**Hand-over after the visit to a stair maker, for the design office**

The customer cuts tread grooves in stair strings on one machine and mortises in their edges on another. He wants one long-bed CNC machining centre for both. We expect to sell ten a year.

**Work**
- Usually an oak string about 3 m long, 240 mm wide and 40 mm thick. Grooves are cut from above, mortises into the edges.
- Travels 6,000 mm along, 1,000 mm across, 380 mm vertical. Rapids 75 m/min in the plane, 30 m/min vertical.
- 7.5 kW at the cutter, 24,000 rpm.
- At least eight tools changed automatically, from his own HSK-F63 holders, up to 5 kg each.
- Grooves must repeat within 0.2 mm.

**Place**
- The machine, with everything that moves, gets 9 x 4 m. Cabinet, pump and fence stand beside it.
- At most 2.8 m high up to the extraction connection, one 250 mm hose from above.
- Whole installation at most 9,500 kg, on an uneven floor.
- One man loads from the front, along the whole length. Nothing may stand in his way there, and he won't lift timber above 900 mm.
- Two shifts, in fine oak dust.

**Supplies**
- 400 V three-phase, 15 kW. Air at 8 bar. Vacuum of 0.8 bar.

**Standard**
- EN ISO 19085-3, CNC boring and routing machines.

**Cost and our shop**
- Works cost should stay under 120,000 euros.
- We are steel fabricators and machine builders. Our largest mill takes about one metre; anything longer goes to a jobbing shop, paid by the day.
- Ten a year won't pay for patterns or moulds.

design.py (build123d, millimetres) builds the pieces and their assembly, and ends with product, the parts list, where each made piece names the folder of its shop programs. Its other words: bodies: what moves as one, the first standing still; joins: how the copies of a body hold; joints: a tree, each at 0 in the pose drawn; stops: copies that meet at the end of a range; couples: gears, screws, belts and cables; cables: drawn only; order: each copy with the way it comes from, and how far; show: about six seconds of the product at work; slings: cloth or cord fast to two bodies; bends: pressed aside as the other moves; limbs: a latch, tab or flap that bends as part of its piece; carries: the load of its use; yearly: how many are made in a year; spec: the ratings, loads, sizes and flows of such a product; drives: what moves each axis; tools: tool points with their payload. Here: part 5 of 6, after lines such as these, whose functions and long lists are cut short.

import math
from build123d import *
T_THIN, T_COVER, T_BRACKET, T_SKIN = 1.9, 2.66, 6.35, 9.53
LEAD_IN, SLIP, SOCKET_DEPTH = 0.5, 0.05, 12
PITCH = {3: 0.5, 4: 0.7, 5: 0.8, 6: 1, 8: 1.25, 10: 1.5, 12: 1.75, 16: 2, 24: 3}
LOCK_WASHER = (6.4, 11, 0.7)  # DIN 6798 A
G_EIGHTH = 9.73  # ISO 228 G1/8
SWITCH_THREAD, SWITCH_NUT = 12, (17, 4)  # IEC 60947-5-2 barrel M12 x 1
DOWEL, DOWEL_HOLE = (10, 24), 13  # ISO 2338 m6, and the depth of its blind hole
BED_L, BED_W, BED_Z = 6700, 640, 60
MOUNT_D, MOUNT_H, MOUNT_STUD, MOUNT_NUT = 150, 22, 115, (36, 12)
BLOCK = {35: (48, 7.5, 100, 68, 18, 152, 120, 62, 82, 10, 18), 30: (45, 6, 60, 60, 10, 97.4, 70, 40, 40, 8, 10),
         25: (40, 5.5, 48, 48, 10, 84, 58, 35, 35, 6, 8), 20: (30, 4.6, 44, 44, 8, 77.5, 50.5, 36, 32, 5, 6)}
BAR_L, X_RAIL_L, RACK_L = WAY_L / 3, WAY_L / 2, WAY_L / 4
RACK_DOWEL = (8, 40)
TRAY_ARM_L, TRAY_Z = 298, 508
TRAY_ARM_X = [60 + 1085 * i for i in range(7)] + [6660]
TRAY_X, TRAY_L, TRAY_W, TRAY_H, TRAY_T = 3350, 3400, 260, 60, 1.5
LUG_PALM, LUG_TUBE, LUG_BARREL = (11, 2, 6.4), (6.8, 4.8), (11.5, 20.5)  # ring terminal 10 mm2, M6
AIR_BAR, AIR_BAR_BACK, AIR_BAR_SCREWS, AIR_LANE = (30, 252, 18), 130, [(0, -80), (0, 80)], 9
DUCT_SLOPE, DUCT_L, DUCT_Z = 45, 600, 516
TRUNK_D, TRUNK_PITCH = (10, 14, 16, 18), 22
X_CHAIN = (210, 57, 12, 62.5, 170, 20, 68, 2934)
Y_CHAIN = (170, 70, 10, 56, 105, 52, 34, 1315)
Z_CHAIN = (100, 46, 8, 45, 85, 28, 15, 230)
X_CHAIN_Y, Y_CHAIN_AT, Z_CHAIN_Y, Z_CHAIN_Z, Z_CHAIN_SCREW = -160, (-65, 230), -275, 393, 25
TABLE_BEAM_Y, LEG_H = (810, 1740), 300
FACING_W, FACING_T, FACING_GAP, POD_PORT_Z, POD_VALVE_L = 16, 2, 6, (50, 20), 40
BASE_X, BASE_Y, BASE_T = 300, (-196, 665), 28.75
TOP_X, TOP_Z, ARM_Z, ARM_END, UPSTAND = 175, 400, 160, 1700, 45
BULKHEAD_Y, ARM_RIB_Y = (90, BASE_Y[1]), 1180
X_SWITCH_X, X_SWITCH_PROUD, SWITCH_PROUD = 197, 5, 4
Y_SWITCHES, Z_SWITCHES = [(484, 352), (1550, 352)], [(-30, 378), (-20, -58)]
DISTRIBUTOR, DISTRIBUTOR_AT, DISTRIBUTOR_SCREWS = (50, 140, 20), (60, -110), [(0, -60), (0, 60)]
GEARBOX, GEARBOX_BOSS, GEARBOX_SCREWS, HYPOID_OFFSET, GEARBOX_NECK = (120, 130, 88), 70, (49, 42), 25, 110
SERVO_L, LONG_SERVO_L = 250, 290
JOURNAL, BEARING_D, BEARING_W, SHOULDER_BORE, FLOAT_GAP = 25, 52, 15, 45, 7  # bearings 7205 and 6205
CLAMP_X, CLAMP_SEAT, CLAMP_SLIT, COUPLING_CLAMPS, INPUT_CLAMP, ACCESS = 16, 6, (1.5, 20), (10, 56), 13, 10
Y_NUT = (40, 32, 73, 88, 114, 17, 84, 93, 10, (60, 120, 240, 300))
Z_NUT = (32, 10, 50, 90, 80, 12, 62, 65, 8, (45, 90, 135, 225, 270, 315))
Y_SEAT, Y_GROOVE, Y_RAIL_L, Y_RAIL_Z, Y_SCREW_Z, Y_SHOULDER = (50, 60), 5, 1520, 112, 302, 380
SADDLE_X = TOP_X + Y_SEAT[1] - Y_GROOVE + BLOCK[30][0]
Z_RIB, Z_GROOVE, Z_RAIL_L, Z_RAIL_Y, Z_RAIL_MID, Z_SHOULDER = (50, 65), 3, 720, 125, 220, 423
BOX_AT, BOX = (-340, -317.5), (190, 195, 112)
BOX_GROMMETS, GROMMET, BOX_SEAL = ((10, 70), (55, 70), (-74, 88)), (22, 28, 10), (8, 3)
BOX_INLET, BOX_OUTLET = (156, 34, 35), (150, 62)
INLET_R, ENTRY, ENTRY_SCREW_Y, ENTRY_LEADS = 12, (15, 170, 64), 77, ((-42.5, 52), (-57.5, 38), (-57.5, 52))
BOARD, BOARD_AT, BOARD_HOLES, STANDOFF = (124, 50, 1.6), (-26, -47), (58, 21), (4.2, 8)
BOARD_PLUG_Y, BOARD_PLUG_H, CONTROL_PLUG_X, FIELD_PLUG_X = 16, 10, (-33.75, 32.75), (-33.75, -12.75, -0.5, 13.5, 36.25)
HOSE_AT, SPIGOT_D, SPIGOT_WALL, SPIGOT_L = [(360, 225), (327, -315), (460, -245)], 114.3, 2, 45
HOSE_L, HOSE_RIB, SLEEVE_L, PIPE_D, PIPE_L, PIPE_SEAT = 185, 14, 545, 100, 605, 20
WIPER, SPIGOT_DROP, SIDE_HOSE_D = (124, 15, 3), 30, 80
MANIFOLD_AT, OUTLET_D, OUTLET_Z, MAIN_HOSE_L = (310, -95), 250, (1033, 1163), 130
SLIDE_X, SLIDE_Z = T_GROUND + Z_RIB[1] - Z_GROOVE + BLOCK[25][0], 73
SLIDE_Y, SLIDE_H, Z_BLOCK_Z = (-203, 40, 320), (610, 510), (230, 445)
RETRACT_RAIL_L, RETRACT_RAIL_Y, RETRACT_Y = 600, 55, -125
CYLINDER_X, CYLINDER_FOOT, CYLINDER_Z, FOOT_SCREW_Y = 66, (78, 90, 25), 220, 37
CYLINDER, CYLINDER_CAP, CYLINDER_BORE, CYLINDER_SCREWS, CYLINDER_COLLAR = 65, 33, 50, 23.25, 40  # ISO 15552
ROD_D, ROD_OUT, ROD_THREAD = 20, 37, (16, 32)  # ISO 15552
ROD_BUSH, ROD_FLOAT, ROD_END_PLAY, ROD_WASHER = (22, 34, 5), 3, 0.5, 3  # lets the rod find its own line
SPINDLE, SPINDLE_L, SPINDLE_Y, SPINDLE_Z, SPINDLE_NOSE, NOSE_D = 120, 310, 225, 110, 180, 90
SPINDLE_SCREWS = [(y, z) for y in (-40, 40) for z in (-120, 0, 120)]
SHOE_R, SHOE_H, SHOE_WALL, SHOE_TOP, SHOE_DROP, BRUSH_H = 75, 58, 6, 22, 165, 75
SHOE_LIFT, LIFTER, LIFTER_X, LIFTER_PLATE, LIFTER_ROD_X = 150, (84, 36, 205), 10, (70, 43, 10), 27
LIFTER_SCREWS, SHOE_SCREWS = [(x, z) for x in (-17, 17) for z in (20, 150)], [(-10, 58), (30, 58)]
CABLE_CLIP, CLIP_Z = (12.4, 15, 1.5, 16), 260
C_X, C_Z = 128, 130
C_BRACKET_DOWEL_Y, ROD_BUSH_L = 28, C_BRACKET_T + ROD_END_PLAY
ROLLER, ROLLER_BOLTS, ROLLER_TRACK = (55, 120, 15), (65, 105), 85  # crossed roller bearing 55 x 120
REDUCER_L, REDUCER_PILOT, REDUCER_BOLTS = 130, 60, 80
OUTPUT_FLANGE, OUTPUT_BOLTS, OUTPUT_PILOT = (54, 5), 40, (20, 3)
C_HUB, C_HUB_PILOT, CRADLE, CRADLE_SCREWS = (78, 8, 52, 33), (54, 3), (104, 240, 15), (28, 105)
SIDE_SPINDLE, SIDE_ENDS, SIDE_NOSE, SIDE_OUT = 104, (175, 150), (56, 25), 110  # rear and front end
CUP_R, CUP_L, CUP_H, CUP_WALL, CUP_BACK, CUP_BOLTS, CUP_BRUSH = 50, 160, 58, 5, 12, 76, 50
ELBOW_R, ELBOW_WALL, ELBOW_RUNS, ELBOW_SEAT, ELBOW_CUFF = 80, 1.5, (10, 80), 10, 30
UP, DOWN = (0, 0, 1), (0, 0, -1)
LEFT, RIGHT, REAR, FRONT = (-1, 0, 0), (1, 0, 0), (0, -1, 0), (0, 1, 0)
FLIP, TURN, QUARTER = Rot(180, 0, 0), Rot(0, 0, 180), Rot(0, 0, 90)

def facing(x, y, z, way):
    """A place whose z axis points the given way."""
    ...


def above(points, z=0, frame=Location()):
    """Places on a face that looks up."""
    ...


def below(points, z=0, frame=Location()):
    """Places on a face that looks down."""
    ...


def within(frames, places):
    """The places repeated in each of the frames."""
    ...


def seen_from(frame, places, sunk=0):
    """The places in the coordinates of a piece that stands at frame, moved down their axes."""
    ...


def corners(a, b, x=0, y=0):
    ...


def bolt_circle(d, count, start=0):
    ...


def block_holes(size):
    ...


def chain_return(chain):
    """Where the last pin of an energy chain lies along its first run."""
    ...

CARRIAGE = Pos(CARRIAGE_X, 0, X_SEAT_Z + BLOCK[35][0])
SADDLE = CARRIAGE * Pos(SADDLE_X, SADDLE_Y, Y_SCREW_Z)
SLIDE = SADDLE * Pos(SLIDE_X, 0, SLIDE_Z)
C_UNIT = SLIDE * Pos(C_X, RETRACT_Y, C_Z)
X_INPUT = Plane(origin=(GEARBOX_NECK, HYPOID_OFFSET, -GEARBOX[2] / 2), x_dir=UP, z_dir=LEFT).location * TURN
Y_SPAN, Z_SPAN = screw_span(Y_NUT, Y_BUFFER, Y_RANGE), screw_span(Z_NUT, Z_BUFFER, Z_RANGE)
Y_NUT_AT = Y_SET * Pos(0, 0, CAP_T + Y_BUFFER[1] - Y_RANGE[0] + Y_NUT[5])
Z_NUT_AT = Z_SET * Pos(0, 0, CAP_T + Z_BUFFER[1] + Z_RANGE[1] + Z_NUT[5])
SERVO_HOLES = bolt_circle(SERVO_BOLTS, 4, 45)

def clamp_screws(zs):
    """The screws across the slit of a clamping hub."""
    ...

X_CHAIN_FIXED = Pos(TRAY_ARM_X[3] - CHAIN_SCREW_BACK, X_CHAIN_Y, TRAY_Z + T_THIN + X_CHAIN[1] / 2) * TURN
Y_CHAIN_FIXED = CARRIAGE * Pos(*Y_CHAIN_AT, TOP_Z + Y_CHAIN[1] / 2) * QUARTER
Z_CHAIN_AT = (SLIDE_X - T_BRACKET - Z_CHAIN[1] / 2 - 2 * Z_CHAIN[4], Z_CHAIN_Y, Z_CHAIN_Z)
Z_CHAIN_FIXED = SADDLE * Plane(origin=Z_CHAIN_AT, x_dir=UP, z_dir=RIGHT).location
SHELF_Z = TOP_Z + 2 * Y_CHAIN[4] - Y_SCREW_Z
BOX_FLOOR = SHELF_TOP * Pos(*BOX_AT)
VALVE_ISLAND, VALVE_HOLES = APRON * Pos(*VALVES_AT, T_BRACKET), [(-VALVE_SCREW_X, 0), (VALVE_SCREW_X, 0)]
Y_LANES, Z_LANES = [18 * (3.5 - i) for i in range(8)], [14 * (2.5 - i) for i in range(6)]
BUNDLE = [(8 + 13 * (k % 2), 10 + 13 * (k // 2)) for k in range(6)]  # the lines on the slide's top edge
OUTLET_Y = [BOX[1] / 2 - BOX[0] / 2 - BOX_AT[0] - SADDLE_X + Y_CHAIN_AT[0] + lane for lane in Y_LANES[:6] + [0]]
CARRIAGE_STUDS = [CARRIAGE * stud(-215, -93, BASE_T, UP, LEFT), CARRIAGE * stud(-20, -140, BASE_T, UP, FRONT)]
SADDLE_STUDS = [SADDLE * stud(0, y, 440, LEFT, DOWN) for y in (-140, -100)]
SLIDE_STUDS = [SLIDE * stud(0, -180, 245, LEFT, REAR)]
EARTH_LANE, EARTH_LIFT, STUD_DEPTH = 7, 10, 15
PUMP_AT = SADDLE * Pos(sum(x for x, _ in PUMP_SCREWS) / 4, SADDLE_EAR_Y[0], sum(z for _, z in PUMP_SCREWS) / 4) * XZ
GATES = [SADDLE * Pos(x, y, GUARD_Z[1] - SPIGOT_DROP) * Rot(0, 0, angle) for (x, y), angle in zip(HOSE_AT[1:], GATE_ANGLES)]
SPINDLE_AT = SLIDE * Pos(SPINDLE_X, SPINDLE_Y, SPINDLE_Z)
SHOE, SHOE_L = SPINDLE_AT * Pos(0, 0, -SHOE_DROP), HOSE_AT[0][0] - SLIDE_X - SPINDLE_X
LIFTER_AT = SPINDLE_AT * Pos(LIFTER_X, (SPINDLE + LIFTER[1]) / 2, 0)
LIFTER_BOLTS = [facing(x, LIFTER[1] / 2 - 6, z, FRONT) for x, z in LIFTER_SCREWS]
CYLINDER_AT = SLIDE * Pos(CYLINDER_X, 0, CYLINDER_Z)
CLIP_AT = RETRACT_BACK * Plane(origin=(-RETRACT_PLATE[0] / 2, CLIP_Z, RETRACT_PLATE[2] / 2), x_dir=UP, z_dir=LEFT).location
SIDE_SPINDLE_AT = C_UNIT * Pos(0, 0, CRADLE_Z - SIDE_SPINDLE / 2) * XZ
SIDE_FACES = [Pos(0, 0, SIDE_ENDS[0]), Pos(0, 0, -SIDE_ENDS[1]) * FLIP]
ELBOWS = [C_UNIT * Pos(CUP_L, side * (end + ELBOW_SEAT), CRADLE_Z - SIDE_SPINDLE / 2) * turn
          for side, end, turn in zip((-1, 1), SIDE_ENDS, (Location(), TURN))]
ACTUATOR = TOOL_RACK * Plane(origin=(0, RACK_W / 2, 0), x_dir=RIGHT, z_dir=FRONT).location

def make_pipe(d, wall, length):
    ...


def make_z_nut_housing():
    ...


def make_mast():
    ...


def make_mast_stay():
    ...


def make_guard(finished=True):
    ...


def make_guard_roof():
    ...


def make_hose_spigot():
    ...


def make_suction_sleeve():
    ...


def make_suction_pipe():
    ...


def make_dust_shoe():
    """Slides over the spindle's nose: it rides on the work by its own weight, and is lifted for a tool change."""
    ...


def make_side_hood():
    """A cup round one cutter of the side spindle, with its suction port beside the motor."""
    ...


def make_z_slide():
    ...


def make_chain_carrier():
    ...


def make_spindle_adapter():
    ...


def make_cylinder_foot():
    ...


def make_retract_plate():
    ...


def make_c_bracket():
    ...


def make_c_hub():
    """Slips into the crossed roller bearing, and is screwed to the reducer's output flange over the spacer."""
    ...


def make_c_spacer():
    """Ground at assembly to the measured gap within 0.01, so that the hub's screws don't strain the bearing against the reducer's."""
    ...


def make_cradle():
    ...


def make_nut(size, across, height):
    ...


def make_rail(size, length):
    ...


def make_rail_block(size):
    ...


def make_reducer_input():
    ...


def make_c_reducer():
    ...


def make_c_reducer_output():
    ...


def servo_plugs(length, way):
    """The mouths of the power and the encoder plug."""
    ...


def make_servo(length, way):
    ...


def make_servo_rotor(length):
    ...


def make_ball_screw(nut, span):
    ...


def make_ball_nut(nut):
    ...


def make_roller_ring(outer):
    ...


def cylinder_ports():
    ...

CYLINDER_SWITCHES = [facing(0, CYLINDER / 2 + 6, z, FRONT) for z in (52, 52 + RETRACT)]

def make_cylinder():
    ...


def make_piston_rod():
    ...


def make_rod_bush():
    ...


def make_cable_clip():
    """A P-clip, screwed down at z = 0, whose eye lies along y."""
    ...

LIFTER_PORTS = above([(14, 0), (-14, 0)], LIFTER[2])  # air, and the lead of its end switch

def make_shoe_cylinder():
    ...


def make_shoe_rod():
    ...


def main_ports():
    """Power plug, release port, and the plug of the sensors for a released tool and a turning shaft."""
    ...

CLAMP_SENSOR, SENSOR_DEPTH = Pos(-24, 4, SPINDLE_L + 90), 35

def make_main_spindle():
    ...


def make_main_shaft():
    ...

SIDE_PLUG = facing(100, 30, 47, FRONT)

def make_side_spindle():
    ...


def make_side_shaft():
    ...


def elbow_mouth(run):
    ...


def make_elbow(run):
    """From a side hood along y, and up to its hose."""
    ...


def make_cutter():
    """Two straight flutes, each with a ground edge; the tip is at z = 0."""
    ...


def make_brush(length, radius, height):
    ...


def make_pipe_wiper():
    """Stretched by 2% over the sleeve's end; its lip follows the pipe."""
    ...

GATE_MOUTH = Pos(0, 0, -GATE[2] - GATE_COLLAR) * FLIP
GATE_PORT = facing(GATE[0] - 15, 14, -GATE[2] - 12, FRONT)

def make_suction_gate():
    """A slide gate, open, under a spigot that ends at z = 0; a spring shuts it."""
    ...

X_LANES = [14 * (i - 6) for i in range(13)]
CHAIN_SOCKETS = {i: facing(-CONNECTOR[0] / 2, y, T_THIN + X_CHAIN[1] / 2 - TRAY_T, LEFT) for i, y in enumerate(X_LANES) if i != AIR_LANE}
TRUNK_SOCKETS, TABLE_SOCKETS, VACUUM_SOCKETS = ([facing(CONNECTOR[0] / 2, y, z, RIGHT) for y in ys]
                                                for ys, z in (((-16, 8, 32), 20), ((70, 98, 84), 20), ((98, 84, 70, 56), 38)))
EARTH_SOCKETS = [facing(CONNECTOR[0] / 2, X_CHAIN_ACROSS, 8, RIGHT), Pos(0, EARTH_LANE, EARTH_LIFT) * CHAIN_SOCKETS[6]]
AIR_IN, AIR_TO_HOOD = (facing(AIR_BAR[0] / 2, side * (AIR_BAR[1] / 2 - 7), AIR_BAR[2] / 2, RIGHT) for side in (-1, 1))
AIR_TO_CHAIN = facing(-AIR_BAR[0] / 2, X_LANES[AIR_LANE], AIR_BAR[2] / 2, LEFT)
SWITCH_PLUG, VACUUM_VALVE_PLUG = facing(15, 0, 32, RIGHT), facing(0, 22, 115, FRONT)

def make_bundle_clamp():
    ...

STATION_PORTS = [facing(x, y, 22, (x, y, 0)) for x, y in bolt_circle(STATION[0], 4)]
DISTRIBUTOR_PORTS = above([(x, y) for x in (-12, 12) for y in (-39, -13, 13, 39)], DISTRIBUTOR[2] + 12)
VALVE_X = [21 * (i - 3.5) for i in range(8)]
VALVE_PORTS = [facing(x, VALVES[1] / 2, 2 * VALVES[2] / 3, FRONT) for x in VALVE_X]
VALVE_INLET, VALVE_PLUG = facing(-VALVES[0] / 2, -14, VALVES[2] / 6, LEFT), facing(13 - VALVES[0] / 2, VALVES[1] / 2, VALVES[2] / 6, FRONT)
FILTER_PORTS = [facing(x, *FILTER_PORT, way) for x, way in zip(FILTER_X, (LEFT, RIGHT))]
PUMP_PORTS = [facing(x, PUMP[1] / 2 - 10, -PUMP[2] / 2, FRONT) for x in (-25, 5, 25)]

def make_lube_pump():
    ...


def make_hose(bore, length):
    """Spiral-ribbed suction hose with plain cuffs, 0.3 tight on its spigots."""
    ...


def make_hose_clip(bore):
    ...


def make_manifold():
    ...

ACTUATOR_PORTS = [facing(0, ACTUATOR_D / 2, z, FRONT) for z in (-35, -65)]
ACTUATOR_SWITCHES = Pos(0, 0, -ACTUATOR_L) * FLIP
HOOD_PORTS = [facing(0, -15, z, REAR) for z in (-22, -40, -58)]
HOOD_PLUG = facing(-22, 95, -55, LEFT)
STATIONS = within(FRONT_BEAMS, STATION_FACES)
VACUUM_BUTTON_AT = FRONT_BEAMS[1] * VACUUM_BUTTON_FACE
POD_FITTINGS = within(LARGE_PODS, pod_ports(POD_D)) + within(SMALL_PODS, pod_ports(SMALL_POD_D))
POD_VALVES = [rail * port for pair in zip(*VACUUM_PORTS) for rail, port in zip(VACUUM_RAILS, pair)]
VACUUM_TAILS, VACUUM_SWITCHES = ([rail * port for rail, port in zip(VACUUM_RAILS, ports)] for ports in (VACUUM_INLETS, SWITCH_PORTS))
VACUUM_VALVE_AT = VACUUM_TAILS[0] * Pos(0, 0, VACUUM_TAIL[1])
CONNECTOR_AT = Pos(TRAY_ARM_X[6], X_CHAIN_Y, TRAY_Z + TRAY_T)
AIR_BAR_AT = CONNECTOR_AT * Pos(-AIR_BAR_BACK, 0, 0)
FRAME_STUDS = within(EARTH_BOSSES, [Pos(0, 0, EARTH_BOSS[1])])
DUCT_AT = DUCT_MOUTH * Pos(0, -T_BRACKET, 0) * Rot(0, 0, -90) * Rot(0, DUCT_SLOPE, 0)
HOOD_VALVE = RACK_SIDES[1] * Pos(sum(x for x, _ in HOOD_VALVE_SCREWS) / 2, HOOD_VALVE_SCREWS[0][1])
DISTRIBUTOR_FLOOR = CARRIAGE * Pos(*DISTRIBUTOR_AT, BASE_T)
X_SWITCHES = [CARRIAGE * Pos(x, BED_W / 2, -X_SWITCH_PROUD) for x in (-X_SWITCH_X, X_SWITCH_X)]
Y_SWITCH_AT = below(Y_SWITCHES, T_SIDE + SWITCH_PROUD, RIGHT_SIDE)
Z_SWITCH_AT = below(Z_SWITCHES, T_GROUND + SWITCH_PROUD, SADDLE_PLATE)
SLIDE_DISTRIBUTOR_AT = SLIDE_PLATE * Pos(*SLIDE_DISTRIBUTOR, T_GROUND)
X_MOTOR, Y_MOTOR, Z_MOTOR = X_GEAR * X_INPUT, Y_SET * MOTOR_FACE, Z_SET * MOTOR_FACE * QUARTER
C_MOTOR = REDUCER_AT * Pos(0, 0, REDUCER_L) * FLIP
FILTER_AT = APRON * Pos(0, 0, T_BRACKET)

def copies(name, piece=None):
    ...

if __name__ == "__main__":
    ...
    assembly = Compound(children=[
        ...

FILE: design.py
        *copies("Mast", make_mast()),  # Mast
        *copies("Mast stay", make_mast_stay()),  # Mast stay
        *copies("Guard", make_guard()),  # Guard
        *copies("Guard screw"),  # Guard screw
        *copies("Lube pump", make_lube_pump()),  # Lube pump
        *copies("Pump screw"),  # Pump screw
        *copies("Guard roof", make_guard_roof()),  # Guard roof
        *copies("Suction sleeve", make_suction_sleeve()),  # Suction sleeve
        *copies("Pipe wiper", make_pipe_wiper()),  # Pipe wiper
        *copies("Hose spigot", make_hose_spigot()),  # Hose spigot
        *copies("Suction gate", make_suction_gate()),  # Suction gate
        *copies("Branch hose", make_hose(SPIGOT_D, HOSE_L)),  # Branch hose
        *copies("Branch clip", make_hose_clip(SPIGOT_D)),  # Branch clip
        *copies("Manifold", make_manifold()),  # Manifold
        *copies("Manifold screw"),  # Manifold screw
        *copies("Main hose", make_hose(OUTLET_D, MAIN_HOSE_L)),  # Main hose
        *copies("Main clip", make_hose_clip(OUTLET_D)),  # Main clip
        *copies("Z ball screw", make_ball_screw(Z_NUT, Z_SPAN)),  # Z ball screw
        *copies("Z servo rotor", make_servo_rotor(LONG_SERVO_L)),  # Z servo rotor
        *copies("Z slide", make_z_slide()),  # Z slide
        *copies("Z block", make_rail_block(25)),  # Z block
        *copies("Z block screw"),  # Z block screw
        *copies("Z ball nut", make_ball_nut(Z_NUT)),  # Z ball nut
        *copies("Z nut housing", make_z_nut_housing()),  # Z nut housing
        *copies("Z nut screw"),  # Z nut screw
        *copies("Chain carrier", make_chain_carrier()),  # Chain carrier
        *copies("Carrier screw"),  # Carrier screw
        *copies("Retract rail", make_rail(20, RETRACT_RAIL_L)),  # Retract rail
        *copies("Retract rail screw"),  # Retract rail screw
        *copies("Cylinder foot", make_cylinder_foot()),  # Cylinder foot
        *copies("Cylinder foot screw"),  # Cylinder foot screw
        *copies("Retract cylinder", make_cylinder()),  # Retract cylinder
        *copies("Cylinder screw"),  # Cylinder screw
        *copies("Spindle adapter", make_spindle_adapter()),  # Spindle adapter
        *copies("Adapter screw"),  # Adapter screw
        *copies("Main spindle", make_main_spindle()),  # Main spindle
        *copies("Bundle clamp", make_bundle_clamp()),  # Bundle clamp
        *copies("Bundle screw"),  # Bundle screw
        *copies("Spindle screw"),  # Spindle screw
        *copies("Shoe cylinder", make_shoe_cylinder()),  # Shoe cylinder
        *copies("Shoe cylinder screw"),  # Shoe cylinder screw
        *copies("Shoe rod", make_shoe_rod()),  # Shoe rod
        *copies("Dust shoe", make_dust_shoe()),  # Dust shoe
        *copies("Shoe screw"),  # Shoe screw
        *copies("Suction pipe", make_suction_pipe()),  # Suction pipe
        *copies("Brush", make_brush(SHOE_L, SHOE_R, BRUSH_H)),  # Brush
        *copies("Main spindle shaft", make_main_shaft()),  # Main spindle shaft
        *copies("Retract plate", make_retract_plate()),  # Retract plate
        *copies("Retract block", make_rail_block(20)),  # Retract block
        *copies("Retract block screw"),  # Retract block screw
        *copies("C bracket", make_c_bracket()),  # C bracket
        *copies("C bracket screw"),  # C bracket screw
        *copies("Piston rod", make_piston_rod()),  # Piston rod
        *copies("Rod bush", make_rod_bush()),  # Rod bush
        *copies("Rod washer", make_pipe(ROD_BUSH[1], (ROD_BUSH[1] - 17) / 2, ROD_WASHER)),  # Rod washer
        *copies("Rod nut", make_nut(16, 24, 8)),  # Rod nut
        *copies("Cable clip", make_cable_clip()),  # Cable clip
        *copies("Clip screw"),  # Clip screw
        *copies("C reducer", make_c_reducer()),  # C reducer
        *copies("Reducer screw"),  # Reducer screw
        *copies("C servo", make_servo(LONG_SERVO_L, 1)),  # C servo
        *copies("C bearing outer ring", make_roller_ring(True)),  # C bearing outer ring
        *copies("C bearing screw"),  # C bearing screw
        *copies("C servo rotor", make_servo_rotor(LONG_SERVO_L)),  # C servo rotor
        *copies("C reducer input", make_reducer_input()),  # C reducer input
        *copies("C reducer output", make_c_reducer_output()),  # C reducer output
        *copies("C hub", make_c_hub()),  # C hub
        *copies("C spacer", make_c_spacer()),  # C spacer
        *copies("C hub screw"),  # C hub screw
        *copies("C bearing inner ring", make_roller_ring(False)),  # C bearing inner ring
        *copies("Cradle", make_cradle()),  # Cradle
        *copies("Cradle screw"),  # Cradle screw
        *copies("Side spindle", make_side_spindle()),  # Side spindle
        *copies("Side spindle screw"),  # Side spindle screw
        *copies("Side hood", make_side_hood()),  # Side hood
        *copies("Side hood screw"),  # Side hood screw
        *copies("Side brush", make_brush(CUP_L, CUP_R, CUP_BRUSH)),  # Side brush

        *copies("Rear elbow", make_elbow(ELBOW_RUNS[0])),  # Rear elbow
        *copies("Front elbow", make_elbow(ELBOW_RUNS[1])),  # Front elbow
        *copies("Side spindle shaft", make_side_shaft()),  # Side spindle shaft
        *copies("Side cutter", make_cutter()),  # Side cutter
    ])


# ======== Cables and air lines ========

def xyz(vector):
    return [round(v, 3) + 0 for v in vector]


def point(frame, x=0, y=0, z=0):
    return xyz((frame * Pos(x, y, z)).position)


def axis_of(frame):
    return xyz((frame * Pos(0, 0, 1)).position - frame.position)


LINK_AT = {"frame": Location(), "carriage": CARRIAGE, "saddle": SADDLE, "slide": SLIDE, "c unit": C_UNIT}


def way(link, *points):
    """Points (x, y, z, heading) in the frame of a link."""
    return [[link, point(LINK_AT[link], x, y, z), xyz(Vector(heading).normalized())] for x, y, z, heading in points]


def out_of(link, socket, depth=SOCKET_DEPTH):
    return [[link, point(socket, z=-depth), axis_of(socket)], [link, point(socket, z=10), axis_of(socket)]]


def into(link, socket, depth=SOCKET_DEPTH):
    return [[on, at, [-v + 0 for v in heading]] for on, at, heading in out_of(link, socket, depth)[::-1]]


def cable(d, colour, *parts):
    return {"d": d, "finish": colour + " rubber", "through": sum(parts, [])}


def in_chain(chain, frame, fixed, moving, lane, lift=0):
    """From the fixed pin of an energy chain, round its bend, to its last pin; lift is toward the inside of the bend."""
    radius, run = chain[4], chain[7]
    stations = [(fixed, 0, lift, RIGHT), (fixed, run, lift, RIGHT), (fixed, run + radius - lift, radius, UP),
                (moving, run, 2 * radius - lift, LEFT), (moving, chain_return(chain), 2 * radius - lift, LEFT)]
    return [[link, point(frame, x, lane, z), axis_of(frame * facing(0, 0, 0, heading))] for link, x, z, heading in stations]


def x_run(i):
    """From the bed's connector, or the air distributor, through the X chain."""
    if i == AIR_LANE:
        start = out_of("frame", AIR_BAR_AT * AIR_TO_CHAIN) + way("frame", (*point(AIR_BAR_AT, -200, X_LANES[i], CHAIN_SOCKETS[0].position.Z), LEFT))
    else:
        start = out_of("frame", CONNECTOR_AT * CHAIN_SOCKETS[i])
    return start + in_chain(X_CHAIN, X_CHAIN_FIXED, "frame", "carriage", -X_LANES[i])


X_CHAIN_Z, WINDOW_Z, WINDOW_SHIFT = T_THIN + X_CHAIN[1] / 2 + 2 * X_CHAIN[4] + TRAY_Z - CARRIAGE.position.Z, 85, 60
BOX_Z, BOX_CORNER = SHELF_Z + BOX_INLET[2], (BOX_AT[0] + BOX[0] / 2 + 5, BOX_AT[1] + BOX[1] / 2 + 5)


def window_y(i):
    return X_CHAIN_Y + X_LANES[i] + WINDOW_SHIFT


def to_carriage(i):
    """On through the windows of the left cover and the left side."""
    y = window_y(i)
    return x_run(i) + way("carriage", (-BASE_X - 125, y - WINDOW_SHIFT, X_CHAIN_Z, RIGHT), (-BASE_X - 60, y - WINDOW_SHIFT / 2, 0, (0, 0.45, 1)),
                          (-BASE_X + 10, y, WINDOW_Z, RIGHT), (-TOP_X, y, WINDOW_Z, RIGHT))


def to_box(k):
    """On through the arm's top and the Y chain, into the junction box."""
    i, x = k + 2, Y_CHAIN_AT[0] + Y_LANES[k]
    return (to_carriage(i) + way("carriage", (-100, window_y(i), 160, UP), (x, -60, TOP_Z - 25, UP), (x, 0, TOP_Z + Y_CHAIN[1] / 2, FRONT))
            + in_chain(Y_CHAIN, Y_CHAIN_FIXED, "carriage", "saddle", -Y_LANES[k]) + way("saddle", (x - SADDLE_X, BOX_CORNER[1], BOX_Z, REAR)))


def through_entry(y, z):
    """Out of the junction box's right side, through its cable entry."""
    return way("saddle", *[(BOX_AT[0] + BOX[0] / 2 + x, BOX_AT[1] + y, SHELF_Z + z, RIGHT) for x in (0, ENTRY[0])])


def through_box(k):
    return to_box(k) + through_entry(OUTLET_Y[k], BOX_INLET[2])


def z_run(k):
    """Through the Z chain, up the slide's rear edge and over its top."""
    y, x, z = Z_CHAIN_Y + Z_LANES[k], BUNDLE[k][0], SLIDE_H[0] + BUNDLE[k][1]
    return (way("saddle", (Z_CHAIN_AT[0] - 55, y, BOX_Z - 5, RIGHT)) + in_chain(Z_CHAIN, Z_CHAIN_FIXED, "saddle", "slide", -Z_LANES[k])
            + way("slide", (-28, y, 300, DOWN), (16, y, 256, RIGHT), (60, y, 300, UP), (x + 15, -250 - 13 * (k // 2), 560, UP),
                  (x, -190, z, FRONT), (x, 40, z, FRONT)))


def over_spindle(port):
    at = (SPINDLE_AT * port).position - SLIDE.position
    return way("slide", (at.X - 25, at.Y - 50, at.Z + 70, (1, 2, 0))) + into("slide", SPINDLE_AT * port)


def c_loop(k, x):
    """The hanging loop, 1100 long, that lets the C unit go down with Z and the retract; it rises to the unit at x."""
    out = 14 * (k - 1)
    return through_box(3 + k) + way(
        "saddle", (-150 - out, -372 - out, 325, (1, -0.3, -0.6)), (-55, -385 - out, 275 - out, RIGHT), (25 + out, -370 - out, 350, (0.4, 0.1, 1)),
        (140 + out, -353 - out, 450, (1, 0.2, 0.6)), (215 + out, -343 - out, 485 + out, RIGHT), (262 + out, -325 - out, 400, DOWN),
        ((262 + out + x) / 2, -265, 320 - out, (-0.3, 1, 0)), (x, -212 if k == 0 else -195, 410, UP))


def side_hose(i):
    """A stretch hose from a gate down to the elbow of a side hood: 400 long when parked, and 1150 at most."""
    return out_of("saddle", GATES[i] * GATE_MOUTH, 20)[:1] + into("c head", ELBOWS[i] * elbow_mouth(ELBOW_RUNS[i]), 0)[1:]


def board_plug(x, y):
    return BOX_FLOOR * Pos(BOARD_AT[0] + x, BOARD_AT[1] + y, STANDOFF[1] + BOARD[2] + BOARD_PLUG_H)


def from_board(x, z, *points):
    """Up from a plug of the board to a height, and on toward the right."""
    at = board_plug(x, -BOARD_PLUG_Y).position - SADDLE.position
    return out_of("saddle", board_plug(x, -BOARD_PLUG_Y), 0) + way("saddle", (at.X + 30, at.Y + 5, z, RIGHT), *points)


def from_valve(port):
    x = VALVE_ISLAND.position.X - SADDLE.position.X + VALVE_X[port]
    return out_of("saddle", VALVE_ISLAND * VALVE_PORTS[port]) + way("saddle", (x + 8, -485, 392, (0.6, 1, 0)))


def air_tube(port, lane):
    x = VALVE_ISLAND.position.X - SADDLE.position.X + VALVE_X[port]
    return from_valve(port) + way("saddle", (x + 15 + 21 * (port < 5), -370 - 10 * (port - 5), 375, (0.4, 1, -0.3))) + z_run(lane)


def gate_tube(i):
    """In at the guard's open back, and along under its roof."""
    y = -412 + 8 * i
    return from_valve(2 + i) + way("saddle", (-200, y - 25, 440, (1, 0.2, 0.4)), (100, y, 590, (1, 0, 0.3)), (260, y, 612, RIGHT))


def grease_line(port):
    """From the pump down the mast, and over the saddle's ear."""
    y = -412 + 6 * port
    return out_of("saddle", PUMP_AT * PUMP_PORTS[port]) + way(
        "saddle", (280, y, 590, LEFT), (200, y, 540, DOWN), (200, y, 230, DOWN), (150, y, 180, LEFT), (15, y, 180, LEFT))


def switch_lead(port, side, switch):
    """From the distributor through a side window to an X switch."""
    return (out_of("carriage", DISTRIBUTOR_FLOOR * DISTRIBUTOR_PORTS[port])
            + way("carriage", (DISTRIBUTOR_AT[0] + 30 * side, -20, 112, (side, 1, 0)), (side * (TOP_X - 12), -6, 112, (side, 0, 0)),
                  (side * X_SWITCH_X, 40, 105, FRONT), (side * X_SWITCH_X, BED_W / 2 - 35, 105, FRONT)) + into("carriage", switch * Pos(0, 0, 60)))


def trunk(k):
    """From the cabinet along the floor and up the duct: the air line past the connector, the cables into it."""
    x, (_, y, z) = TRAY_ARM_X[-1] + TRUNK_PITCH * (k - 1.5), DUCT_AT.position
    slope, run = (0, 1, math.tan(math.radians(DUCT_SLOPE))), DUCT_L * math.cos(math.radians(DUCT_SLOPE))
    start = way("frame", (x, y - run - 400, 10, FRONT), (x, y - run - 140, 10, FRONT), (x, y - run - 5, z - run - 5, slope),
                (x, y - run + 15, z - run + 15, slope))
    if k == 0:
        inlet = AIR_BAR_AT * AIR_IN
        return start + way("frame", (x, y - 50, z - 34, slope), (x, y - 8, z + 4, (0, 1, 0.5)), (x - 35, inlet.position.Y, z + 12, LEFT)) + into("frame", inlet)
    return start + way("frame", (x, y - 40, z - 30, slope), (x, y + 50, z + 14, FRONT)) + into("frame", CONNECTOR_AT * TRUNK_SOCKETS[k - 1])


def to_table(k):
    """Out of the tray's end and under the tool rack to the table's front."""
    socket = [CONNECTOR_AT * TABLE_SOCKETS[0], AIR_BAR_AT * AIR_TO_HOOD, *within([CONNECTOR_AT], TABLE_SOCKETS[1:] + VACUUM_SOCKETS)][k]
    x, (_, y, z) = TRAY_X + TRAY_L + 50 + 12 * (-k if k < 4 else k - 3), socket.position
    return out_of("frame", socket) + way(
        "frame", (TRAY_X + TRAY_L - 15, y, z, RIGHT), (x, y + 70, z - 22, FRONT), (x, 300, 430, FRONT), (x, TABLE_BEAM_Y[1], 430, FRONT))


def pod_hose(valve, pod):
    (x, _, low), z = valve.position, pod.position.Z
    return (out_of("frame", valve * Pos(0, 0, POD_VALVE_L), 18)[:1] + [["frame", point(valve, z=POD_VALVE_L), list(REAR)]]
            + way("frame", (x, BED_W + 15, low + 25, UP), (x, BED_W + 15, z - 40, UP), (x, BED_W + 55, z, FRONT)) + into("frame", pod * Pos(0, 0, 21), 18))


def lug(place):
    """The mouth of an earth terminal."""
    return place * facing(LUG_BARREL[1], 0, LOCK_WASHER[2] + LUG_TUBE[0] / 2, RIGHT)


def slide_port(i):
    return SLIDE_DISTRIBUTOR_AT * DISTRIBUTOR_PORTS[i]


ORANGE, GREEN, PALE, AIR, BLACK, HOSE = "#e2802a", "#7fb23a", "#c9c2b4", "#3b8fd8", "#1c1d20", "#e0cfb2"
EARTH, EARTH_Y = "green-yellow", X_CHAIN_Y + EARTH_LANE
X_PLUGS, LONG_PLUGS = servo_plugs(SERVO_L, 1), servo_plugs(LONG_SERVO_L, 1)
MOTOR_PAIR = ((12, ORANGE), (10, GREEN))
GROMMETS = [(BOX_AT[0] + x, BOX_AT[1] - BOX[1] / 2, SHELF_Z + z) for x, z in BOX_GROMMETS]
CLIP_EYE = (C_UNIT.inverse() * CLIP_AT * Pos(CABLE_CLIP[3], 0, CABLE_CLIP[0] / 2 + CABLE_CLIP[2] + 0.5)).position

# The cabinet stands apart, with the main switch, the breakers of all rails and the contactor. The four stop buttons and the
# fence open both channels of its safety relay, which brakes the drives, takes their torque off, sets the Z and C brakes and
# drops all valve outputs. The cylinder's check valves then hold the C unit where it is, and the vacuum stays on.
#   400 V 3~ 37.5 A: four servo drives (24 A peak each) and the spindle inverter (7.5 kW, 16 A) with its change-over contactors
#   24 V 10 A from its power supply: two brakes 1.6 A, valves 1.2 A, grease pump 0.9 A, switches; 5 V for the encoders from the drives
#   Air at 8 bar, turned down to 6 at the cabinet, by the distributor in the tray: tool release with taper blow-off, retract cylinder,
#   shoe lift, the two suction gates, rack hood
#   Vacuum of 0.8 bar from the pump's two hoses: straight onto the pod rail, and through the vacuum valve onto the vacuum rail
# X, Y, Z, C servo: own drive, orange 4 x 2.5 mm2 (Z and C with a brake pair); encoder: the drive's input, green
# Main and side spindle: inverter, 4 x 2.5 mm2 with a thermistor pair; their fans are on their shafts
# The drives' software limits guard all ends; behind them X, Y and Z have a switch and a buffer at both ends.
# X and Y switches: CNC inputs, by the carriage's distributor and its pale lead
# Tool clamped, tool released, shaft turning, shoe up and the retract's two end switches: by the slide's distributor to the board
# These, the Z switches, valve island and grease pump: CNC inputs and outputs, by the board (fuse 2 A) and the pale 18 x 0.75 mm2 control cable
# All outputs switch the live side. The tool release has a return core of its own, and a standstill relay in the cabinet closes
# both of its cores only when the inverter and the shaft's sensor say that the spindle stands.
# Vacuum button: CNC input, which toggles the vacuum valve only while all spindles stand; the valve clamps when it has no current
# Vacuum switches, one on each rail: safety inputs, which stop feed and spindles under 0.6 bar
# Hood valve and the hood's two end switches: CNC output and inputs, black leads; stop buttons: safety relay, black 4 x 0.75 mm2 in series
# Protective earth: 10 mm2 from the connector to the runway, on to the table, and through the chains to carriage, saddle and slide;
# a core in each motor cable
# Grease: from the pump to the Y and Z ball nuts, from a cartridge to the pinion; the blocks carry their own oil
CABLES = [
    *[cable(d, colour, x_run(k), way("carriage", (-BASE_X - 10, X_CHAIN_Y + X_LANES[k], X_CHAIN_Z + 10, RIGHT),
                                     (-140, -162 + 36 * k, -60, RIGHT), (90, -162 + 36 * k, -60, RIGHT), (220, -162 + 36 * k, -80, RIGHT)),
            into("carriage", X_MOTOR * X_PLUGS[1 - k])) for k, (d, colour) in enumerate(MOTOR_PAIR)],
    *[cable(d, colour, to_carriage(11 + k), way("carriage", (TOP_X - 15, window_y(11 + k), WINDOW_Z, RIGHT),
                                                (243 - 36 * k, 45, WINDOW_Z, FRONT), (243 - 36 * k, 115, 160, UP)),
            into("carriage", Y_MOTOR * LONG_PLUGS[1 - k])) for k, (d, colour) in enumerate(MOTOR_PAIR)],
    *[cable(d, colour, through_box(1 - k), way("saddle", (-140 - 14 * k, -190, BOX_Z, (1, 1, 0)), (-22, -18 + 36 * k, 450, UP), (-22, -18 + 36 * k, 590, UP)),
            into("saddle", Z_MOTOR * LONG_PLUGS[1 - k])) for k, (d, colour) in enumerate(MOTOR_PAIR)],
    *[cable(d, colour, c_loop(1 + k, (C_MOTOR * LONG_PLUGS[k]).position.X - SADDLE.position.X), into("c unit", C_MOTOR * LONG_PLUGS[k]))
      for k, (d, colour) in enumerate(MOTOR_PAIR)],
    cable(12, PALE, through_box(2), z_run(0), over_spindle(main_ports()[0])),
    cable(12, BLACK, c_loop(0, CLIP_EYE.X + SLIDE_X + C_X),
          way("c unit", (*CLIP_EYE - (0, 0, 10), UP), (*CLIP_EYE + (0, 0, 10), UP), (20, -102, 400, RIGHT), (100, -75, 300, DOWN), (125, -30, 130, DOWN)),
          into("c head", SIDE_SPINDLE_AT * SIDE_PLUG)),
    *[cable(SIDE_HOSE_D, HOSE, side_hose(i)) for i in range(2)],
    cable(12, PALE, to_box(6), way("saddle", (-390, -310, BOX_Z + 35, REAR)), into("saddle", board_plug(CONTROL_PLUG_X[0], BOARD_PLUG_Y), 0)),
    # The control cable's eight input cores go on to the board's second plug.
    cable(6, PALE, *[ends("saddle", board_plug(x, BOARD_PLUG_Y), 0) for ends, x in zip((out_of, into), (CONTROL_PLUG_X[0] + 12, CONTROL_PLUG_X[1]))]),
    cable(10, BLACK, to_box(7), way("saddle", (GROMMETS[2][0], -330, GROMMETS[2][2], REAR), (*GROMMETS[2], REAR), (-500, -450, 385, LEFT), (-578, -485, 325, DOWN)),
          into("saddle", FILTER_AT * FILTER_PORTS[0])),
    cable(10, BLACK, out_of("saddle", FILTER_AT * FILTER_PORTS[1]), into("saddle", VALVE_ISLAND * VALVE_INLET)),
    cable(8, BLACK, air_tube(5, 3), over_spindle(main_ports()[1])),
    cable(8, BLACK, air_tube(4, 1), way("slide", (21, 200, 600, (0.1, 1, -0.3)), (85, 303, 520, (1, 0.3, -1))), into("slide", LIFTER_AT * LIFTER_PORTS[0])),
    cable(6, BLACK, gate_tube(0), way("saddle", (400, -375, 606, (1, 0.6, 0)), (462, -318, 622, (1, 0, 0.2))), into("saddle", GATES[0] * GATE_PORT)),
    cable(6, BLACK, gate_tube(1), way("saddle", (385, -370, 596, (1, 1, 0)), (400, -290, 606, FRONT), (395, -160, 630, FRONT)), into("saddle", GATES[1] * GATE_PORT)),
    cable(8, BLACK, air_tube(6, 4), way("slide", (40, 105, 625, (1, 1, -1)), (CYLINDER_X, 105, 560, DOWN), (CYLINDER_X, 95, 275, DOWN)),
          into("slide", CYLINDER_AT * cylinder_ports()[0])),
    cable(8, BLACK, air_tube(7, 5), way("slide", (21, 80, 648, FRONT), (46, 110, 655, RIGHT)), into("slide", CYLINDER_AT * cylinder_ports()[1])),
    cable(8, PALE, to_carriage(10), way("carriage", (-20, -75, 110, (1, -0.5, 0))), into("carriage", DISTRIBUTOR_FLOOR * DISTRIBUTOR_PORTS[1])),
    cable(5, BLACK, switch_lead(3, -1, X_SWITCHES[0])), cable(5, BLACK, switch_lead(7, 1, X_SWITCHES[1])),
    cable(5, BLACK, out_of("carriage", DISTRIBUTOR_FLOOR * DISTRIBUTOR_PORTS[0]),
          way("carriage", (45, -90, 200, FRONT), (20, BULKHEAD_Y[0], 206, FRONT), (60, Y_SWITCHES[0][0] - 45, Y_SWITCHES[0][1], FRONT)),
          into("carriage", Y_SWITCH_AT[0] * Pos(0, 0, 60))),
    cable(5, BLACK, out_of("carriage", DISTRIBUTOR_FLOOR * DISTRIBUTOR_PORTS[4]),
          way("carriage", (65, -90, 185, FRONT), (35, BULKHEAD_Y[0], 195, FRONT), (0, BULKHEAD_Y[1], 225, FRONT), (0, ARM_RIB_Y, 280, FRONT),
              (60, Y_SWITCHES[1][0] - 45, Y_SWITCHES[1][1], FRONT)), into("carriage", Y_SWITCH_AT[1] * Pos(0, 0, 60))),
    cable(8, BLACK, from_board(FIELD_PLUG_X[0], 385, (*GROMMETS[0], REAR), (-345, -465, 395, (-0.3, -1, 0))), into("saddle", VALVE_ISLAND * VALVE_PLUG)),
    cable(5, BLACK, from_board(FIELD_PLUG_X[1], 395, (*GROMMETS[1], REAR), (-250, -445, 378, RIGHT), (-150, -440, 330, (1, 0, -1)),
                               (-20, -412, 180, RIGHT), (150, -412, 180, RIGHT), (200, -412, 230, UP), (200, -412, 540, UP), (260, -420, 585, RIGHT)),
          into("saddle", PUMP_AT * PUMP_PORTS[0])),
    cable(4, PALE, grease_line(1), way("saddle", (-9, -406, 156, DOWN), (-9, -406, 92, DOWN), (-15, -376, 62, FRONT), (-50, -175, 58, FRONT)),
          into("saddle", Y_NUT_AT * facing(0, -47, -Y_NUT[5], DOWN), 0)),
    cable(4, PALE, grease_line(2), way("saddle", (-10, -400, 180, LEFT), (-120, -365, 290, (-1, 0.3, 1)), (-150, -310, 325, FRONT), (-105, -261, 335, RIGHT)),
          in_chain(Z_CHAIN, Z_CHAIN_FIXED, "saddle", "slide", -14, EARTH_LIFT), way("slide", (-39, -261, 300, DOWN), (-20, -225, 268, FRONT), (-10, -125, 309, FRONT)),
          into("slide", Z_NUT_AT * Rot(0, 0, -22.5) * facing(0, Z_NUT[4] / 2, -Z_NUT[5] / 2, FRONT), 0)),
    cable(5, BLACK, from_board(FIELD_PLUG_X[2], 362), through_entry(*ENTRY_LEADS[0]), way("saddle", (-150, -260, 368, FRONT), (-110, -70, 375, FRONT)),
          into("saddle", Z_SWITCH_AT[0] * Pos(0, 0, 60))),
    cable(5, BLACK, from_board(FIELD_PLUG_X[3], 348), through_entry(*ENTRY_LEADS[1]),
          way("saddle", (-170, -290, 320, FRONT), (-70, -140, 320, (1, 1, 0)), (-12, -118, 280, DOWN), (-6, -122, 150, DOWN), (-6, -122, -35, DOWN),
              (-30, -90, -72, (-1, 1, 0)), (-62, -48, -70, FRONT)), into("saddle", Z_SWITCH_AT[1] * Pos(0, 0, 60))),
    cable(8, BLACK, from_board(FIELD_PLUG_X[4], 362), through_entry(*ENTRY_LEADS[2]), z_run(2), way("slide", (55, 75, 580, DOWN), (95, 55, 460, DOWN)),
          into("slide", slide_port(3))),
    cable(5, BLACK, out_of("slide", slide_port(7)), way("slide", (90, 80, 450, UP), (85, 125, 570, (0, 1, 1))),
          over_spindle(CLAMP_SENSOR * Pos(0, 0, 60 - SENSOR_DEPTH))),
    cable(5, BLACK, out_of("slide", slide_port(6)), way("slide", (100, 84, 430, UP), (100, 140, 585, (0, 1, 1))), over_spindle(main_ports()[2])),
    cable(5, BLACK, out_of("slide", slide_port(5)), way("slide", (92, 120, 410, (0, 1, 1)), (40, 170, 460, FRONT), (40, 270, 460, FRONT), (85, 303, 440, (1, 0.3, -1))),
          into("slide", LIFTER_AT * LIFTER_PORTS[1])),
    cable(5, BLACK, out_of("slide", slide_port(2)), way("slide", (108, 46, 430, UP), (88, 70, 595, UP)), into("slide", CYLINDER_AT * CYLINDER_SWITCHES[1], 5)),
    cable(5, BLACK, out_of("slide", slide_port(0)), way("slide", (88, 62, 315, DOWN)), into("slide", CYLINDER_AT * CYLINDER_SWITCHES[0], 5)),
    *[cable(d, colour, trunk(k)) for k, (d, colour) in enumerate(zip(TRUNK_D, (AIR, PALE, GREEN, ORANGE)))],
    cable(5, BLACK, to_table(3)[:-1], way("frame", (6764, 1450, 430, FRONT), (7080, 1600, 700, UP)), into("frame", ACTUATOR * ACTUATOR_SWITCHES)),
    cable(5, BLACK, to_table(0), way("frame", (6760, 1857, 480, (-0.4, 0, 1)), (6705, 1857, 770, UP)), into("frame", HOOD_VALVE * HOOD_PLUG)),
    cable(8, AIR, to_table(1), into("frame", HOOD_VALVE * HOOD_PORTS[2])),
    *[cable(8, AIR, out_of("frame", HOOD_VALVE * HOOD_PORTS[k]),
            way("frame", (6860, 1825 + 18 * k, 590 - 12 * k, RIGHT), (6990, 1796, 590 - 12 * k, (1, -1, 0))), into("frame", ACTUATOR * ACTUATOR_PORTS[k]))
      for k in range(2)],
    cable(8, BLACK, to_table(2), way("frame", (6700, 1812, 430, LEFT), (6500, 1812, 520, (-1, 0, 1))), into("frame", STATIONS[-1] * STATION_PORTS[1])),
    *[cable(8, BLACK, out_of("frame", right * STATION_PORTS[3]), into("frame", left * STATION_PORTS[1])) for left, right in zip(STATIONS, STATIONS[1:])],
    *[cable(5, BLACK, to_table(4 + k)[:-1], way("frame", (6740, 688, switch.position.Z, LEFT)), into("frame", switch * SWITCH_PLUG))
      for k, switch in enumerate(VACUUM_SWITCHES)],
    cable(5, BLACK, to_table(6)[:-1], way("frame", (6740, 700, 440, LEFT), (2450, 700, 440, LEFT), (2310, 672, 395, LEFT)),
          into("frame", VACUUM_VALVE_AT * VACUUM_VALVE_PLUG, 8)),
    cable(8, BLACK, to_table(7), way("frame", (6700, 1828, 410, LEFT), (6450, 1812, 490, LEFT)),
          into("frame", VACUUM_BUTTON_AT * STATION_PORTS[1])),
    *[cable(8, AIR, pod_hose(rail, pod)) for rail, pod in zip(POD_VALVES, POD_FITTINGS)],
    cable(6, EARTH, out_of("frame", CONNECTOR_AT * EARTH_SOCKETS[0]), into("frame", lug(FRAME_STUDS[0]), 0)),
    cable(6, EARTH, out_of("frame", lug(FRAME_STUDS[1]), 0), into("frame", lug(FRAME_STUDS[2]), 0)),
    cable(6, EARTH, out_of("frame", CONNECTOR_AT * EARTH_SOCKETS[1]), in_chain(X_CHAIN, X_CHAIN_FIXED, "frame", "carriage", -EARTH_LANE, EARTH_LIFT),
          way("carriage", (-BASE_X - 115, EARTH_Y, X_CHAIN_Z - EARTH_LIFT, RIGHT), (-BASE_X - 50, EARTH_Y + WINDOW_SHIFT / 2, -5, (0, 0.45, 1)),
              (-BASE_X + 10, EARTH_Y + WINDOW_SHIFT, WINDOW_Z - EARTH_LIFT, RIGHT)), into("carriage", lug(CARRIAGE_STUDS[0]), 0)),
    cable(6, EARTH, out_of("carriage", lug(CARRIAGE_STUDS[1]), 0),
          way("carriage", (-20, -80, 70, UP), (Y_CHAIN_AT[0], -50, TOP_Z - 25, UP), (Y_CHAIN_AT[0], 0, TOP_Z + Y_CHAIN[1] / 2 - EARTH_LIFT, FRONT)),
          in_chain(Y_CHAIN, Y_CHAIN_FIXED, "carriage", "saddle", 0, -EARTH_LIFT), way("saddle", (BOX_AT[0], BOX_CORNER[1], BOX_Z + EARTH_LIFT, REAR)),
          through_entry(OUTLET_Y[6], BOX_INLET[2] + EARTH_LIFT + 2),
          way("saddle", (-160, -270, 358, (0.6, 1, 0)), (-100, -185, 360, (1, 0.6, 0)), (-6, -140, 390, UP)), into("saddle", lug(SADDLE_STUDS[0]), 0)),
    cable(6, EARTH, out_of("saddle", lug(SADDLE_STUDS[1]), 0),
          way("saddle", (-60, -120, 330, (-1, -0.5, 0)), (-150, -220, 325, REAR), (-105, Z_CHAIN_Y, 330, RIGHT)),
          in_chain(Z_CHAIN, Z_CHAIN_FIXED, "saddle", "slide", 0, EARTH_LIFT), way("slide", (-39, Z_CHAIN_Y, 290, DOWN), (-12, -235, 245, FRONT)),
          into("slide", lug(SLIDE_STUDS[0]), 0)),
]

# ======== The product ========

GREY, BLUE, DARK, WHITE = "#d2d3ce paint", "#1489cf paint", "#373b43 paint", "#f1f1ee paint"
STEEL, SHEET, ALUMINIUM = "mild steel S235", "steel DC01", "aluminium 6061-T6"
MADE = [
    (STEEL, GREY, "Post, Top beam, Cross member, Tie, End tie, Stop tie, Girder panel, Left lift panel, Right lift panel, Inner plate, "
                  "Inner lift plate, Lifting tube, Diaphragm, End plate, Foot pad, Rail bar, Rack seat, Tray arm, Chain guide, Duct flange, "
                  "Supply duct, Sill pad, Sill flange, Sill, Table leg, Rear table beam, Front table beam, Tube cap, Joist, Short deck, Long deck, "
                  "Vacuum rail, Pod rail, Vacuum cap, Vacuum tail, Rack side, Fork bar, Shelf, Shelf web, Apron, Guard flange, Guard arm, Mast, Mast stay, "
                  "Hose spigot, Suction sleeve, Nut strip, Earth boss"),
    (SHEET, GREY, "Tray floor, Guard, Guard roof"),
    ("structural steel S355", BLUE, "End stop"),
    (STEEL, BLUE, "Rack beam, Carriage base, Rear wall, Left side, Right side, Arm top, Arm floor, Bulkhead, Arm rib, Arm cap, Left rib, "
                  "Right rib, Y rail seat, Striker, Chain bracket, Curtain hanger, Drive flange, Drive plate, Drive cheek, Jack plate, "
                  "Saddle, Z rail rib"),
    (SHEET, BLUE, "Left cover, Right cover, Junction box, Junction lid"),
    (STEEL, DARK, "Z slide, Chain anchor, Chain carrier"),
    (STEEL, "zinc steel", "Curtain bar"),
    ("steel C45", "blackened steel", "C hub, Hood pivot, Fixed housing, Floating housing"),
    (ALUMINIUM, "aluminium", "Stop socket, Stop pin, Large pod, Small pod, Bearing cap, Lantern, Y nut housing, "
                             "Z nut housing, Cylinder foot, Spindle adapter, Dust shoe, Suction pipe, Cradle, Side hood"),
    (ALUMINIUM, DARK, "Retract plate, Pinion guard"),
    (ALUMINIUM, BLUE, "C bracket"),
    ("aluminium 5052-H32", WHITE, "Rack hood, Hood cheek"),
    (ALUMINIUM, WHITE, "Hood hub"),
    ("phenolic laminate", "#55565a plastic", "Short sheet"),
    ("phenolic laminate", "#9a827a plastic", "Long sheet"),
    ("acetal (POM)", "black plastic", "Tool fork"),
    ("foam", "black rubber", "Large pod seal, Small pod seal, Lid seal"),  # closed-cell EPDM
    ("rubber NR", "black rubber", "Large pod facing, Small pod facing"),
    ("rubber NR", "#c4b6a8 rubber", "Curtain"),
    ("FR4", "green", "IO board"),
    (SHEET, "steel", "C spacer"),
]


def bought(name, material, finish, grams, threads=(), **words):
    return {"bought": name, "material": material, "finish": finish, "grams": grams, **({"threads": list(threads)} if threads else {}), **words}


def threads(places, d, depth, male=False, pitch=None):
    return [{"male": male, "d": d, "pitch": pitch or PITCH[d], "from": point(p), "to": point(p, z=-depth)} for p in places]


def clamp_threads(zs):
    return threads(within(clamp_screws(zs), [Pos(0, 0, -CLAMP_SEAT - CLAMP_SLIT[0] / 2)]), 5, 13)


def guide(axis, size, length, rail_grams, block_grams, rating):
    name = f"profile rail and carriage {size}, {'long flanged' if size == 35 else 'standard'}, with oil reservoirs, {length:.0f} long, {rating} kN"
    return {f"{axis} rail": bought(name, "bearing steel", "steel", rail_grams),
            f"{axis} block": bought(name, "bearing steel", "#3c4044 paint", block_grams,
                                    threads(above(block_holes(size), BLOCK[size][0]), *BLOCK[size][9:]))}


def servo(axis, words, grams):
    name = f"{axis} axis AC servo motor 400 V, {words}, multiturn encoder"
    return {f"{axis} servo": bought(name, "aluminium", "#26272b paint", grams), f"{axis} servo rotor": bought(name, "steel", "steel", 3400)}


def unit(name, *parts):
    """The parts of one bought unit: piece, material, finish, grams, threads."""
    return {piece: bought(name, *rest) for piece, *rest in parts}


PORT_THREAD = threads([Pos()], G_EIGHTH, 6, True, 0.907)
BOUGHT = {
    **guide("X", 35, X_RAIL_L, 21200, 2060, 72.9), **guide("Y", 30, Y_RAIL_L, 6600, 880, 38.7),
    **guide("Z", 25, Z_RAIL_L, 2300, 510, 26.5), **guide("Retract", 20, RETRACT_RAIL_L, 1330, 300, 17.8),
    # Rotors of 0.0015 kg m2; the longer stack of the Y servo has 0.002
    **servo("X", "6.2 Nm, 16 Nm peak, 5000 rpm, 8 A", 6500), **servo("Y", "10.5 Nm, 20 Nm peak, 2500 rpm, 6 A", 7600),
    **servo("Z", "8 Nm, 24 Nm peak, 3200 rpm, 6 A, 12 Nm spring brake 24 V", 7600),
    **servo("C", "8 Nm limited to 3 Nm, 3000 rpm, 2.5 A, 12 Nm spring brake 24 V", 7600),
    **unit("helical rack and pinion set, module 3, 24 teeth, hardened and ground",
           ("Rack", "steel C45", "steel", 9400), ("Pinion", "steel 16MnCr5", "steel", 950)),
    **unit("right-angle hypoid gearbox 15:1, 140 Nm, 210 Nm peak, 4 arcmin",
           ("X gearbox", "aluminium", "#b9b4aa paint", 4800,
            threads(above(corners(*GEARBOX_SCREWS)), 8, 18) + threads(below(SERVO_HOLES, 0, X_INPUT), 6, 15)),
           ("X gearbox output", "steel", "steel", 1800), ("X gearbox input", "steel", "steel", 550, clamp_threads([INPUT_CLAMP]))),

    **unit("planetary reducer 100:1 with output flange, 180 Nm, 300 Nm peak, 1 arcmin",
           ("C reducer", "aluminium", "#cfc6ba paint", 3000,
            threads(below(bolt_circle(REDUCER_BOLTS, 4, 45)), 6, 16) + threads(above(SERVO_HOLES, REDUCER_L), 6, 15)),
           ("C reducer output", "steel", "steel", 1200, threads(below(bolt_circle(OUTPUT_BOLTS, 8, 22.5), -OUTPUT_FLANGE[1]), 6, 14)),
           ("C reducer input", "steel", "steel", 550, clamp_threads([INPUT_CLAMP]))),
    **unit("ball screw and nut 40 x 32, ground, 39 kN",
           ("Y ball screw", "bearing steel", "steel", 12200, threads([Pos(0, 0, -2 * BEARING_W + 1)], JOURNAL, 23, True, 1.5)),
           ("Y ball nut", "bearing steel", "steel", 2500)),
    **unit("ball screw and nut 32 x 10, ground, 47.1 kN",
           ("Z ball screw", "bearing steel", "steel", 3500, threads([Pos(0, 0, -2 * BEARING_W + 1)], JOURNAL, 23, True, 1.5)),
           ("Z ball nut", "bearing steel", "steel", 950)),
    **unit("matched pair of angular contact ball bearings 7205 DB, 25 x 52 x 30, sealed",
           ("Thrust bearing outer ring", "bearing steel", "steel", 170), ("Thrust bearing inner ring", "bearing steel", "steel", 95)),
    **unit("deep groove ball bearing 6205-2RS, 25 x 52 x 15",
           ("Floating bearing outer ring", "bearing steel", "steel", 82), ("Floating bearing inner ring", "bearing steel", "steel", 46)),
    **unit("bolted crossed roller bearing 55 x 120 x 15, static 29.5 kN",
           ("C bearing outer ring", "bearing steel", "steel", 631),
           ("C bearing inner ring", "bearing steel", "steel", 369, threads(below(bolt_circle(ROLLER_BOLTS[0], 8, 22.5)), 5, ROLLER[2]))),
    **unit("air cylinder ISO 15552, bore 50, stroke 350, cushioned, 10 bar, with pilot-operated check valves and two end switches",
           ("Retract cylinder", "aluminium", "#4a4d52 paint", 2000, threads(below(corners(CYLINDER_SCREWS, CYLINDER_SCREWS)), 8, 16)),
           ("Piston rod", "steel", "chrome", 1250, threads([Pos(0, 0, -ROD_OUT)], *ROD_THREAD, True, 1.5))),
    **unit("tool-changing spindle motor HSK-F63, 400 V 7.5 kW 24000 rpm, air-cooled, long nose, with thermal protector, "
           "taper blow-off and sensors for release and standstill",
           ("Main spindle", "aluminium", "aluminium", 19000,
            threads([facing(-SPINDLE / 2, y, SPINDLE_L / 2 + z, LEFT) for y, z in SPINDLE_SCREWS], 8, 16)
            + threads(seen_from(SPINDLE_AT, within([LIFTER_AT], LIFTER_BOLTS), LIFTER[1] - 6), 5, 12)
            + threads([CLAMP_SENSOR], SWITCH_THREAD, SENSOR_DEPTH + 2, pitch=1)),
           ("Main spindle shaft", "steel", "steel", 8000)),
    **unit("double-ended collet spindle motor ER32, 400 V 7.5 kW 24000 rpm, air-cooled, with thermal protector",
           ("Side spindle", "aluminium", "aluminium", 14000, threads([facing(x, SIDE_SPINDLE / 2, z, FRONT) for x, z in corners(*CRADLE_SCREWS)], 8, 16)
            + threads(within(SIDE_FACES, above(bolt_circle(CUP_BOLTS, 4, 45))), 5, 12)),
           ("Side spindle shaft", "steel", "steel", 6000)),
    **unit("guided air cylinder, bore 20, stroke 150, single-acting, 10 bar, with an end switch",
           ("Shoe cylinder", "aluminium", "aluminium", 1100),
           ("Shoe rod", "steel", "chrome", 700, threads(seen_from(LIFTER_AT, below(SHOE_SCREWS, 0, SHOE)), 6, LIFTER_PLATE[2]))),
    **unit("hydraulic safety shock absorber 45 x 50 with front flange, spring return, 1360 J a stroke, orifices bored for 700 J",
           ("End buffer", "steel", "blackened steel", 1200), ("Buffer plunger", "steel", "chrome", 700)),
    **unit("pneumatic vane rotary actuator, stops set to 100 degrees, 18 Nm at 6 bar, with two end switches",
           ("Hood actuator", "aluminium", "aluminium", 1400), ("Hood actuator shaft", "steel", "steel", 600)),
    **unit("emergency stop button in box 68 x 68, 2 NC",
           ("Stop button box", "PC", "#e8c21a plastic", 130), ("Stop button", "PA6", "#c0281e plastic", 35)),
    **unit("perforated cable tray 260 x 60 with clip-on lid, cut to length",
           ("Cable tray", "galvanised steel", "zinc steel", 14800), ("Tray lid", "galvanised steel", "zinc steel", 11400)),
    "X chain": bought("energy chain 210 x 57, R170, 68 links, end brackets with strain relief", "PA6-GF30", "#17181c plastic", 12500),
    "Y chain": bought("enclosed energy chain 170 x 70, R105, 34 links, end brackets with strain relief", "PA6-GF30", "#2a2b2e plastic", 6500),
    "Z chain": bought("energy chain 100 x 46, R85, 15 links, end brackets with strain relief", "PA6-GF30", "#23262d plastic", 1300),
    "Levelling mount": bought("machine levelling mount 150, M24, 40 kN", "cast iron", "#2b2b2b paint", 3000, threads([Pos(0, 0, MOUNT_STUD)], 24, MOUNT_STUD - MOUNT_H, True)),
    "Mount nut": {"bought": "ISO4035 M24"},
    "Y buffer": bought("cellular polyurethane ring buffer 72 x 42 x 70, 300 J over 45", "rubber", "#c9a24a rubber", 100),
    "Ring buffer": bought("polyurethane ring buffer 51 x 42 x 20", "rubber", "#c9a24a rubber", 16),
    "Rack dowel": {"bought": "ISO2338 {}x{}".format(*RACK_DOWEL)},
    "Dowel": {"bought": "ISO2338 {}x{}".format(*DOWEL)},
    "Gearbox washer": {"bought": "ISO7089 M8"},
    **{f"{axis} rail strip": bought(f"self-adhesive cover strip for profile rail {size}, cut to length", "stainless steel", "steel", grams)
       for axis, size, grams in (("X", 35, 690), ("Y", 30, 120), ("Z", 25, 42))},
    "Access plug": bought("flush blanking plug 20", "PE", "black plastic", 1),
    "Lubricator": bought("single-point grease cartridge G1/8, 60 ml, self-driven", "PA6", "#c8c8c4 plastic", 120, threads([Pos()], G_EIGHTH, 5, True, 0.907)),
    "Sheet washer": {"bought": "ISO7089 M8"},
    "Sill washer": bought("large washer ISO 7093 17 x 50 x 3", "steel", "zinc steel", 41),
    "Clinch nut": {"bought": "CLINCH M5"},
    "Switch nut": bought("lock nut M12 x 1 for proximity switches", "brass", "nickel", 4, threads([FLIP], SWITCH_THREAD, SWITCH_NUT[1], pitch=1)),
    "Hood bush": bought("plain polymer bush 15 x 17 x 20", "POM", "#d9d2a8 plastic", 2),
    "Duct grommet": bought("split rubber cable grommet with strain relief, for duct 100 x 50", "rubber", "black rubber", 80),
    "Window trim": bought("rubber edge grommet strip, 430 long", "rubber", "black rubber", 14),
    "Inlet trim": bought("rubber membrane cable entry plate for nine lines, IP54", "rubber", "black rubber", 35),
    "Cable entry": bought("split cable entry frame with ten strain-relief grommets, IP54", "PA6-GF30", "black plastic", 170),
    "Bundle clamp": bought("split cable clamp for six lines", "PA6", "black plastic", 18),
    "Fork washer": {"bought": "ISO7089 M6"},
    "Jack nut": {"bought": "ISO4032 M12"},
    "Rod nut": {"bought": "ISO4035 M16x1.5"},
    **unit("floating rod-end bush M16 x 1.5 with thrust washer",
           ("Rod bush", "steel", "zinc steel", 85, threads([Pos(0, 0, ROD_BUSH_L)], ROD_THREAD[0], ROD_BUSH_L + ROD_BUSH[2], pitch=1.5)),
           ("Rod washer", "steel", "zinc steel", 16)),
    "Cable clip": bought("rubber-lined P-clip 12, DIN 3016", "stainless steel", "steel", 9),
    "Standoff": {"bought": f"STANDOFF M3x{STANDOFF[1]}"},
    "Lock nut": bought("precision shaft lock nut M25 x 1.5 with locking pins", "steel", "blackened steel", 95, threads([Pos()], JOURNAL, 20, False, 1.5)),
    "Circlip": bought("shaft circlip DIN 471 25 x 1.2, groove 23.9 x 1.3", "spring steel", "blackened steel", 2, flexible=True),
    "Coupling": bought("bellows coupling with clamping hubs 45 x 66, bores 19 and 20, 30 Nm", "aluminium", "aluminium", 210, clamp_threads(COUPLING_CLAMPS)),
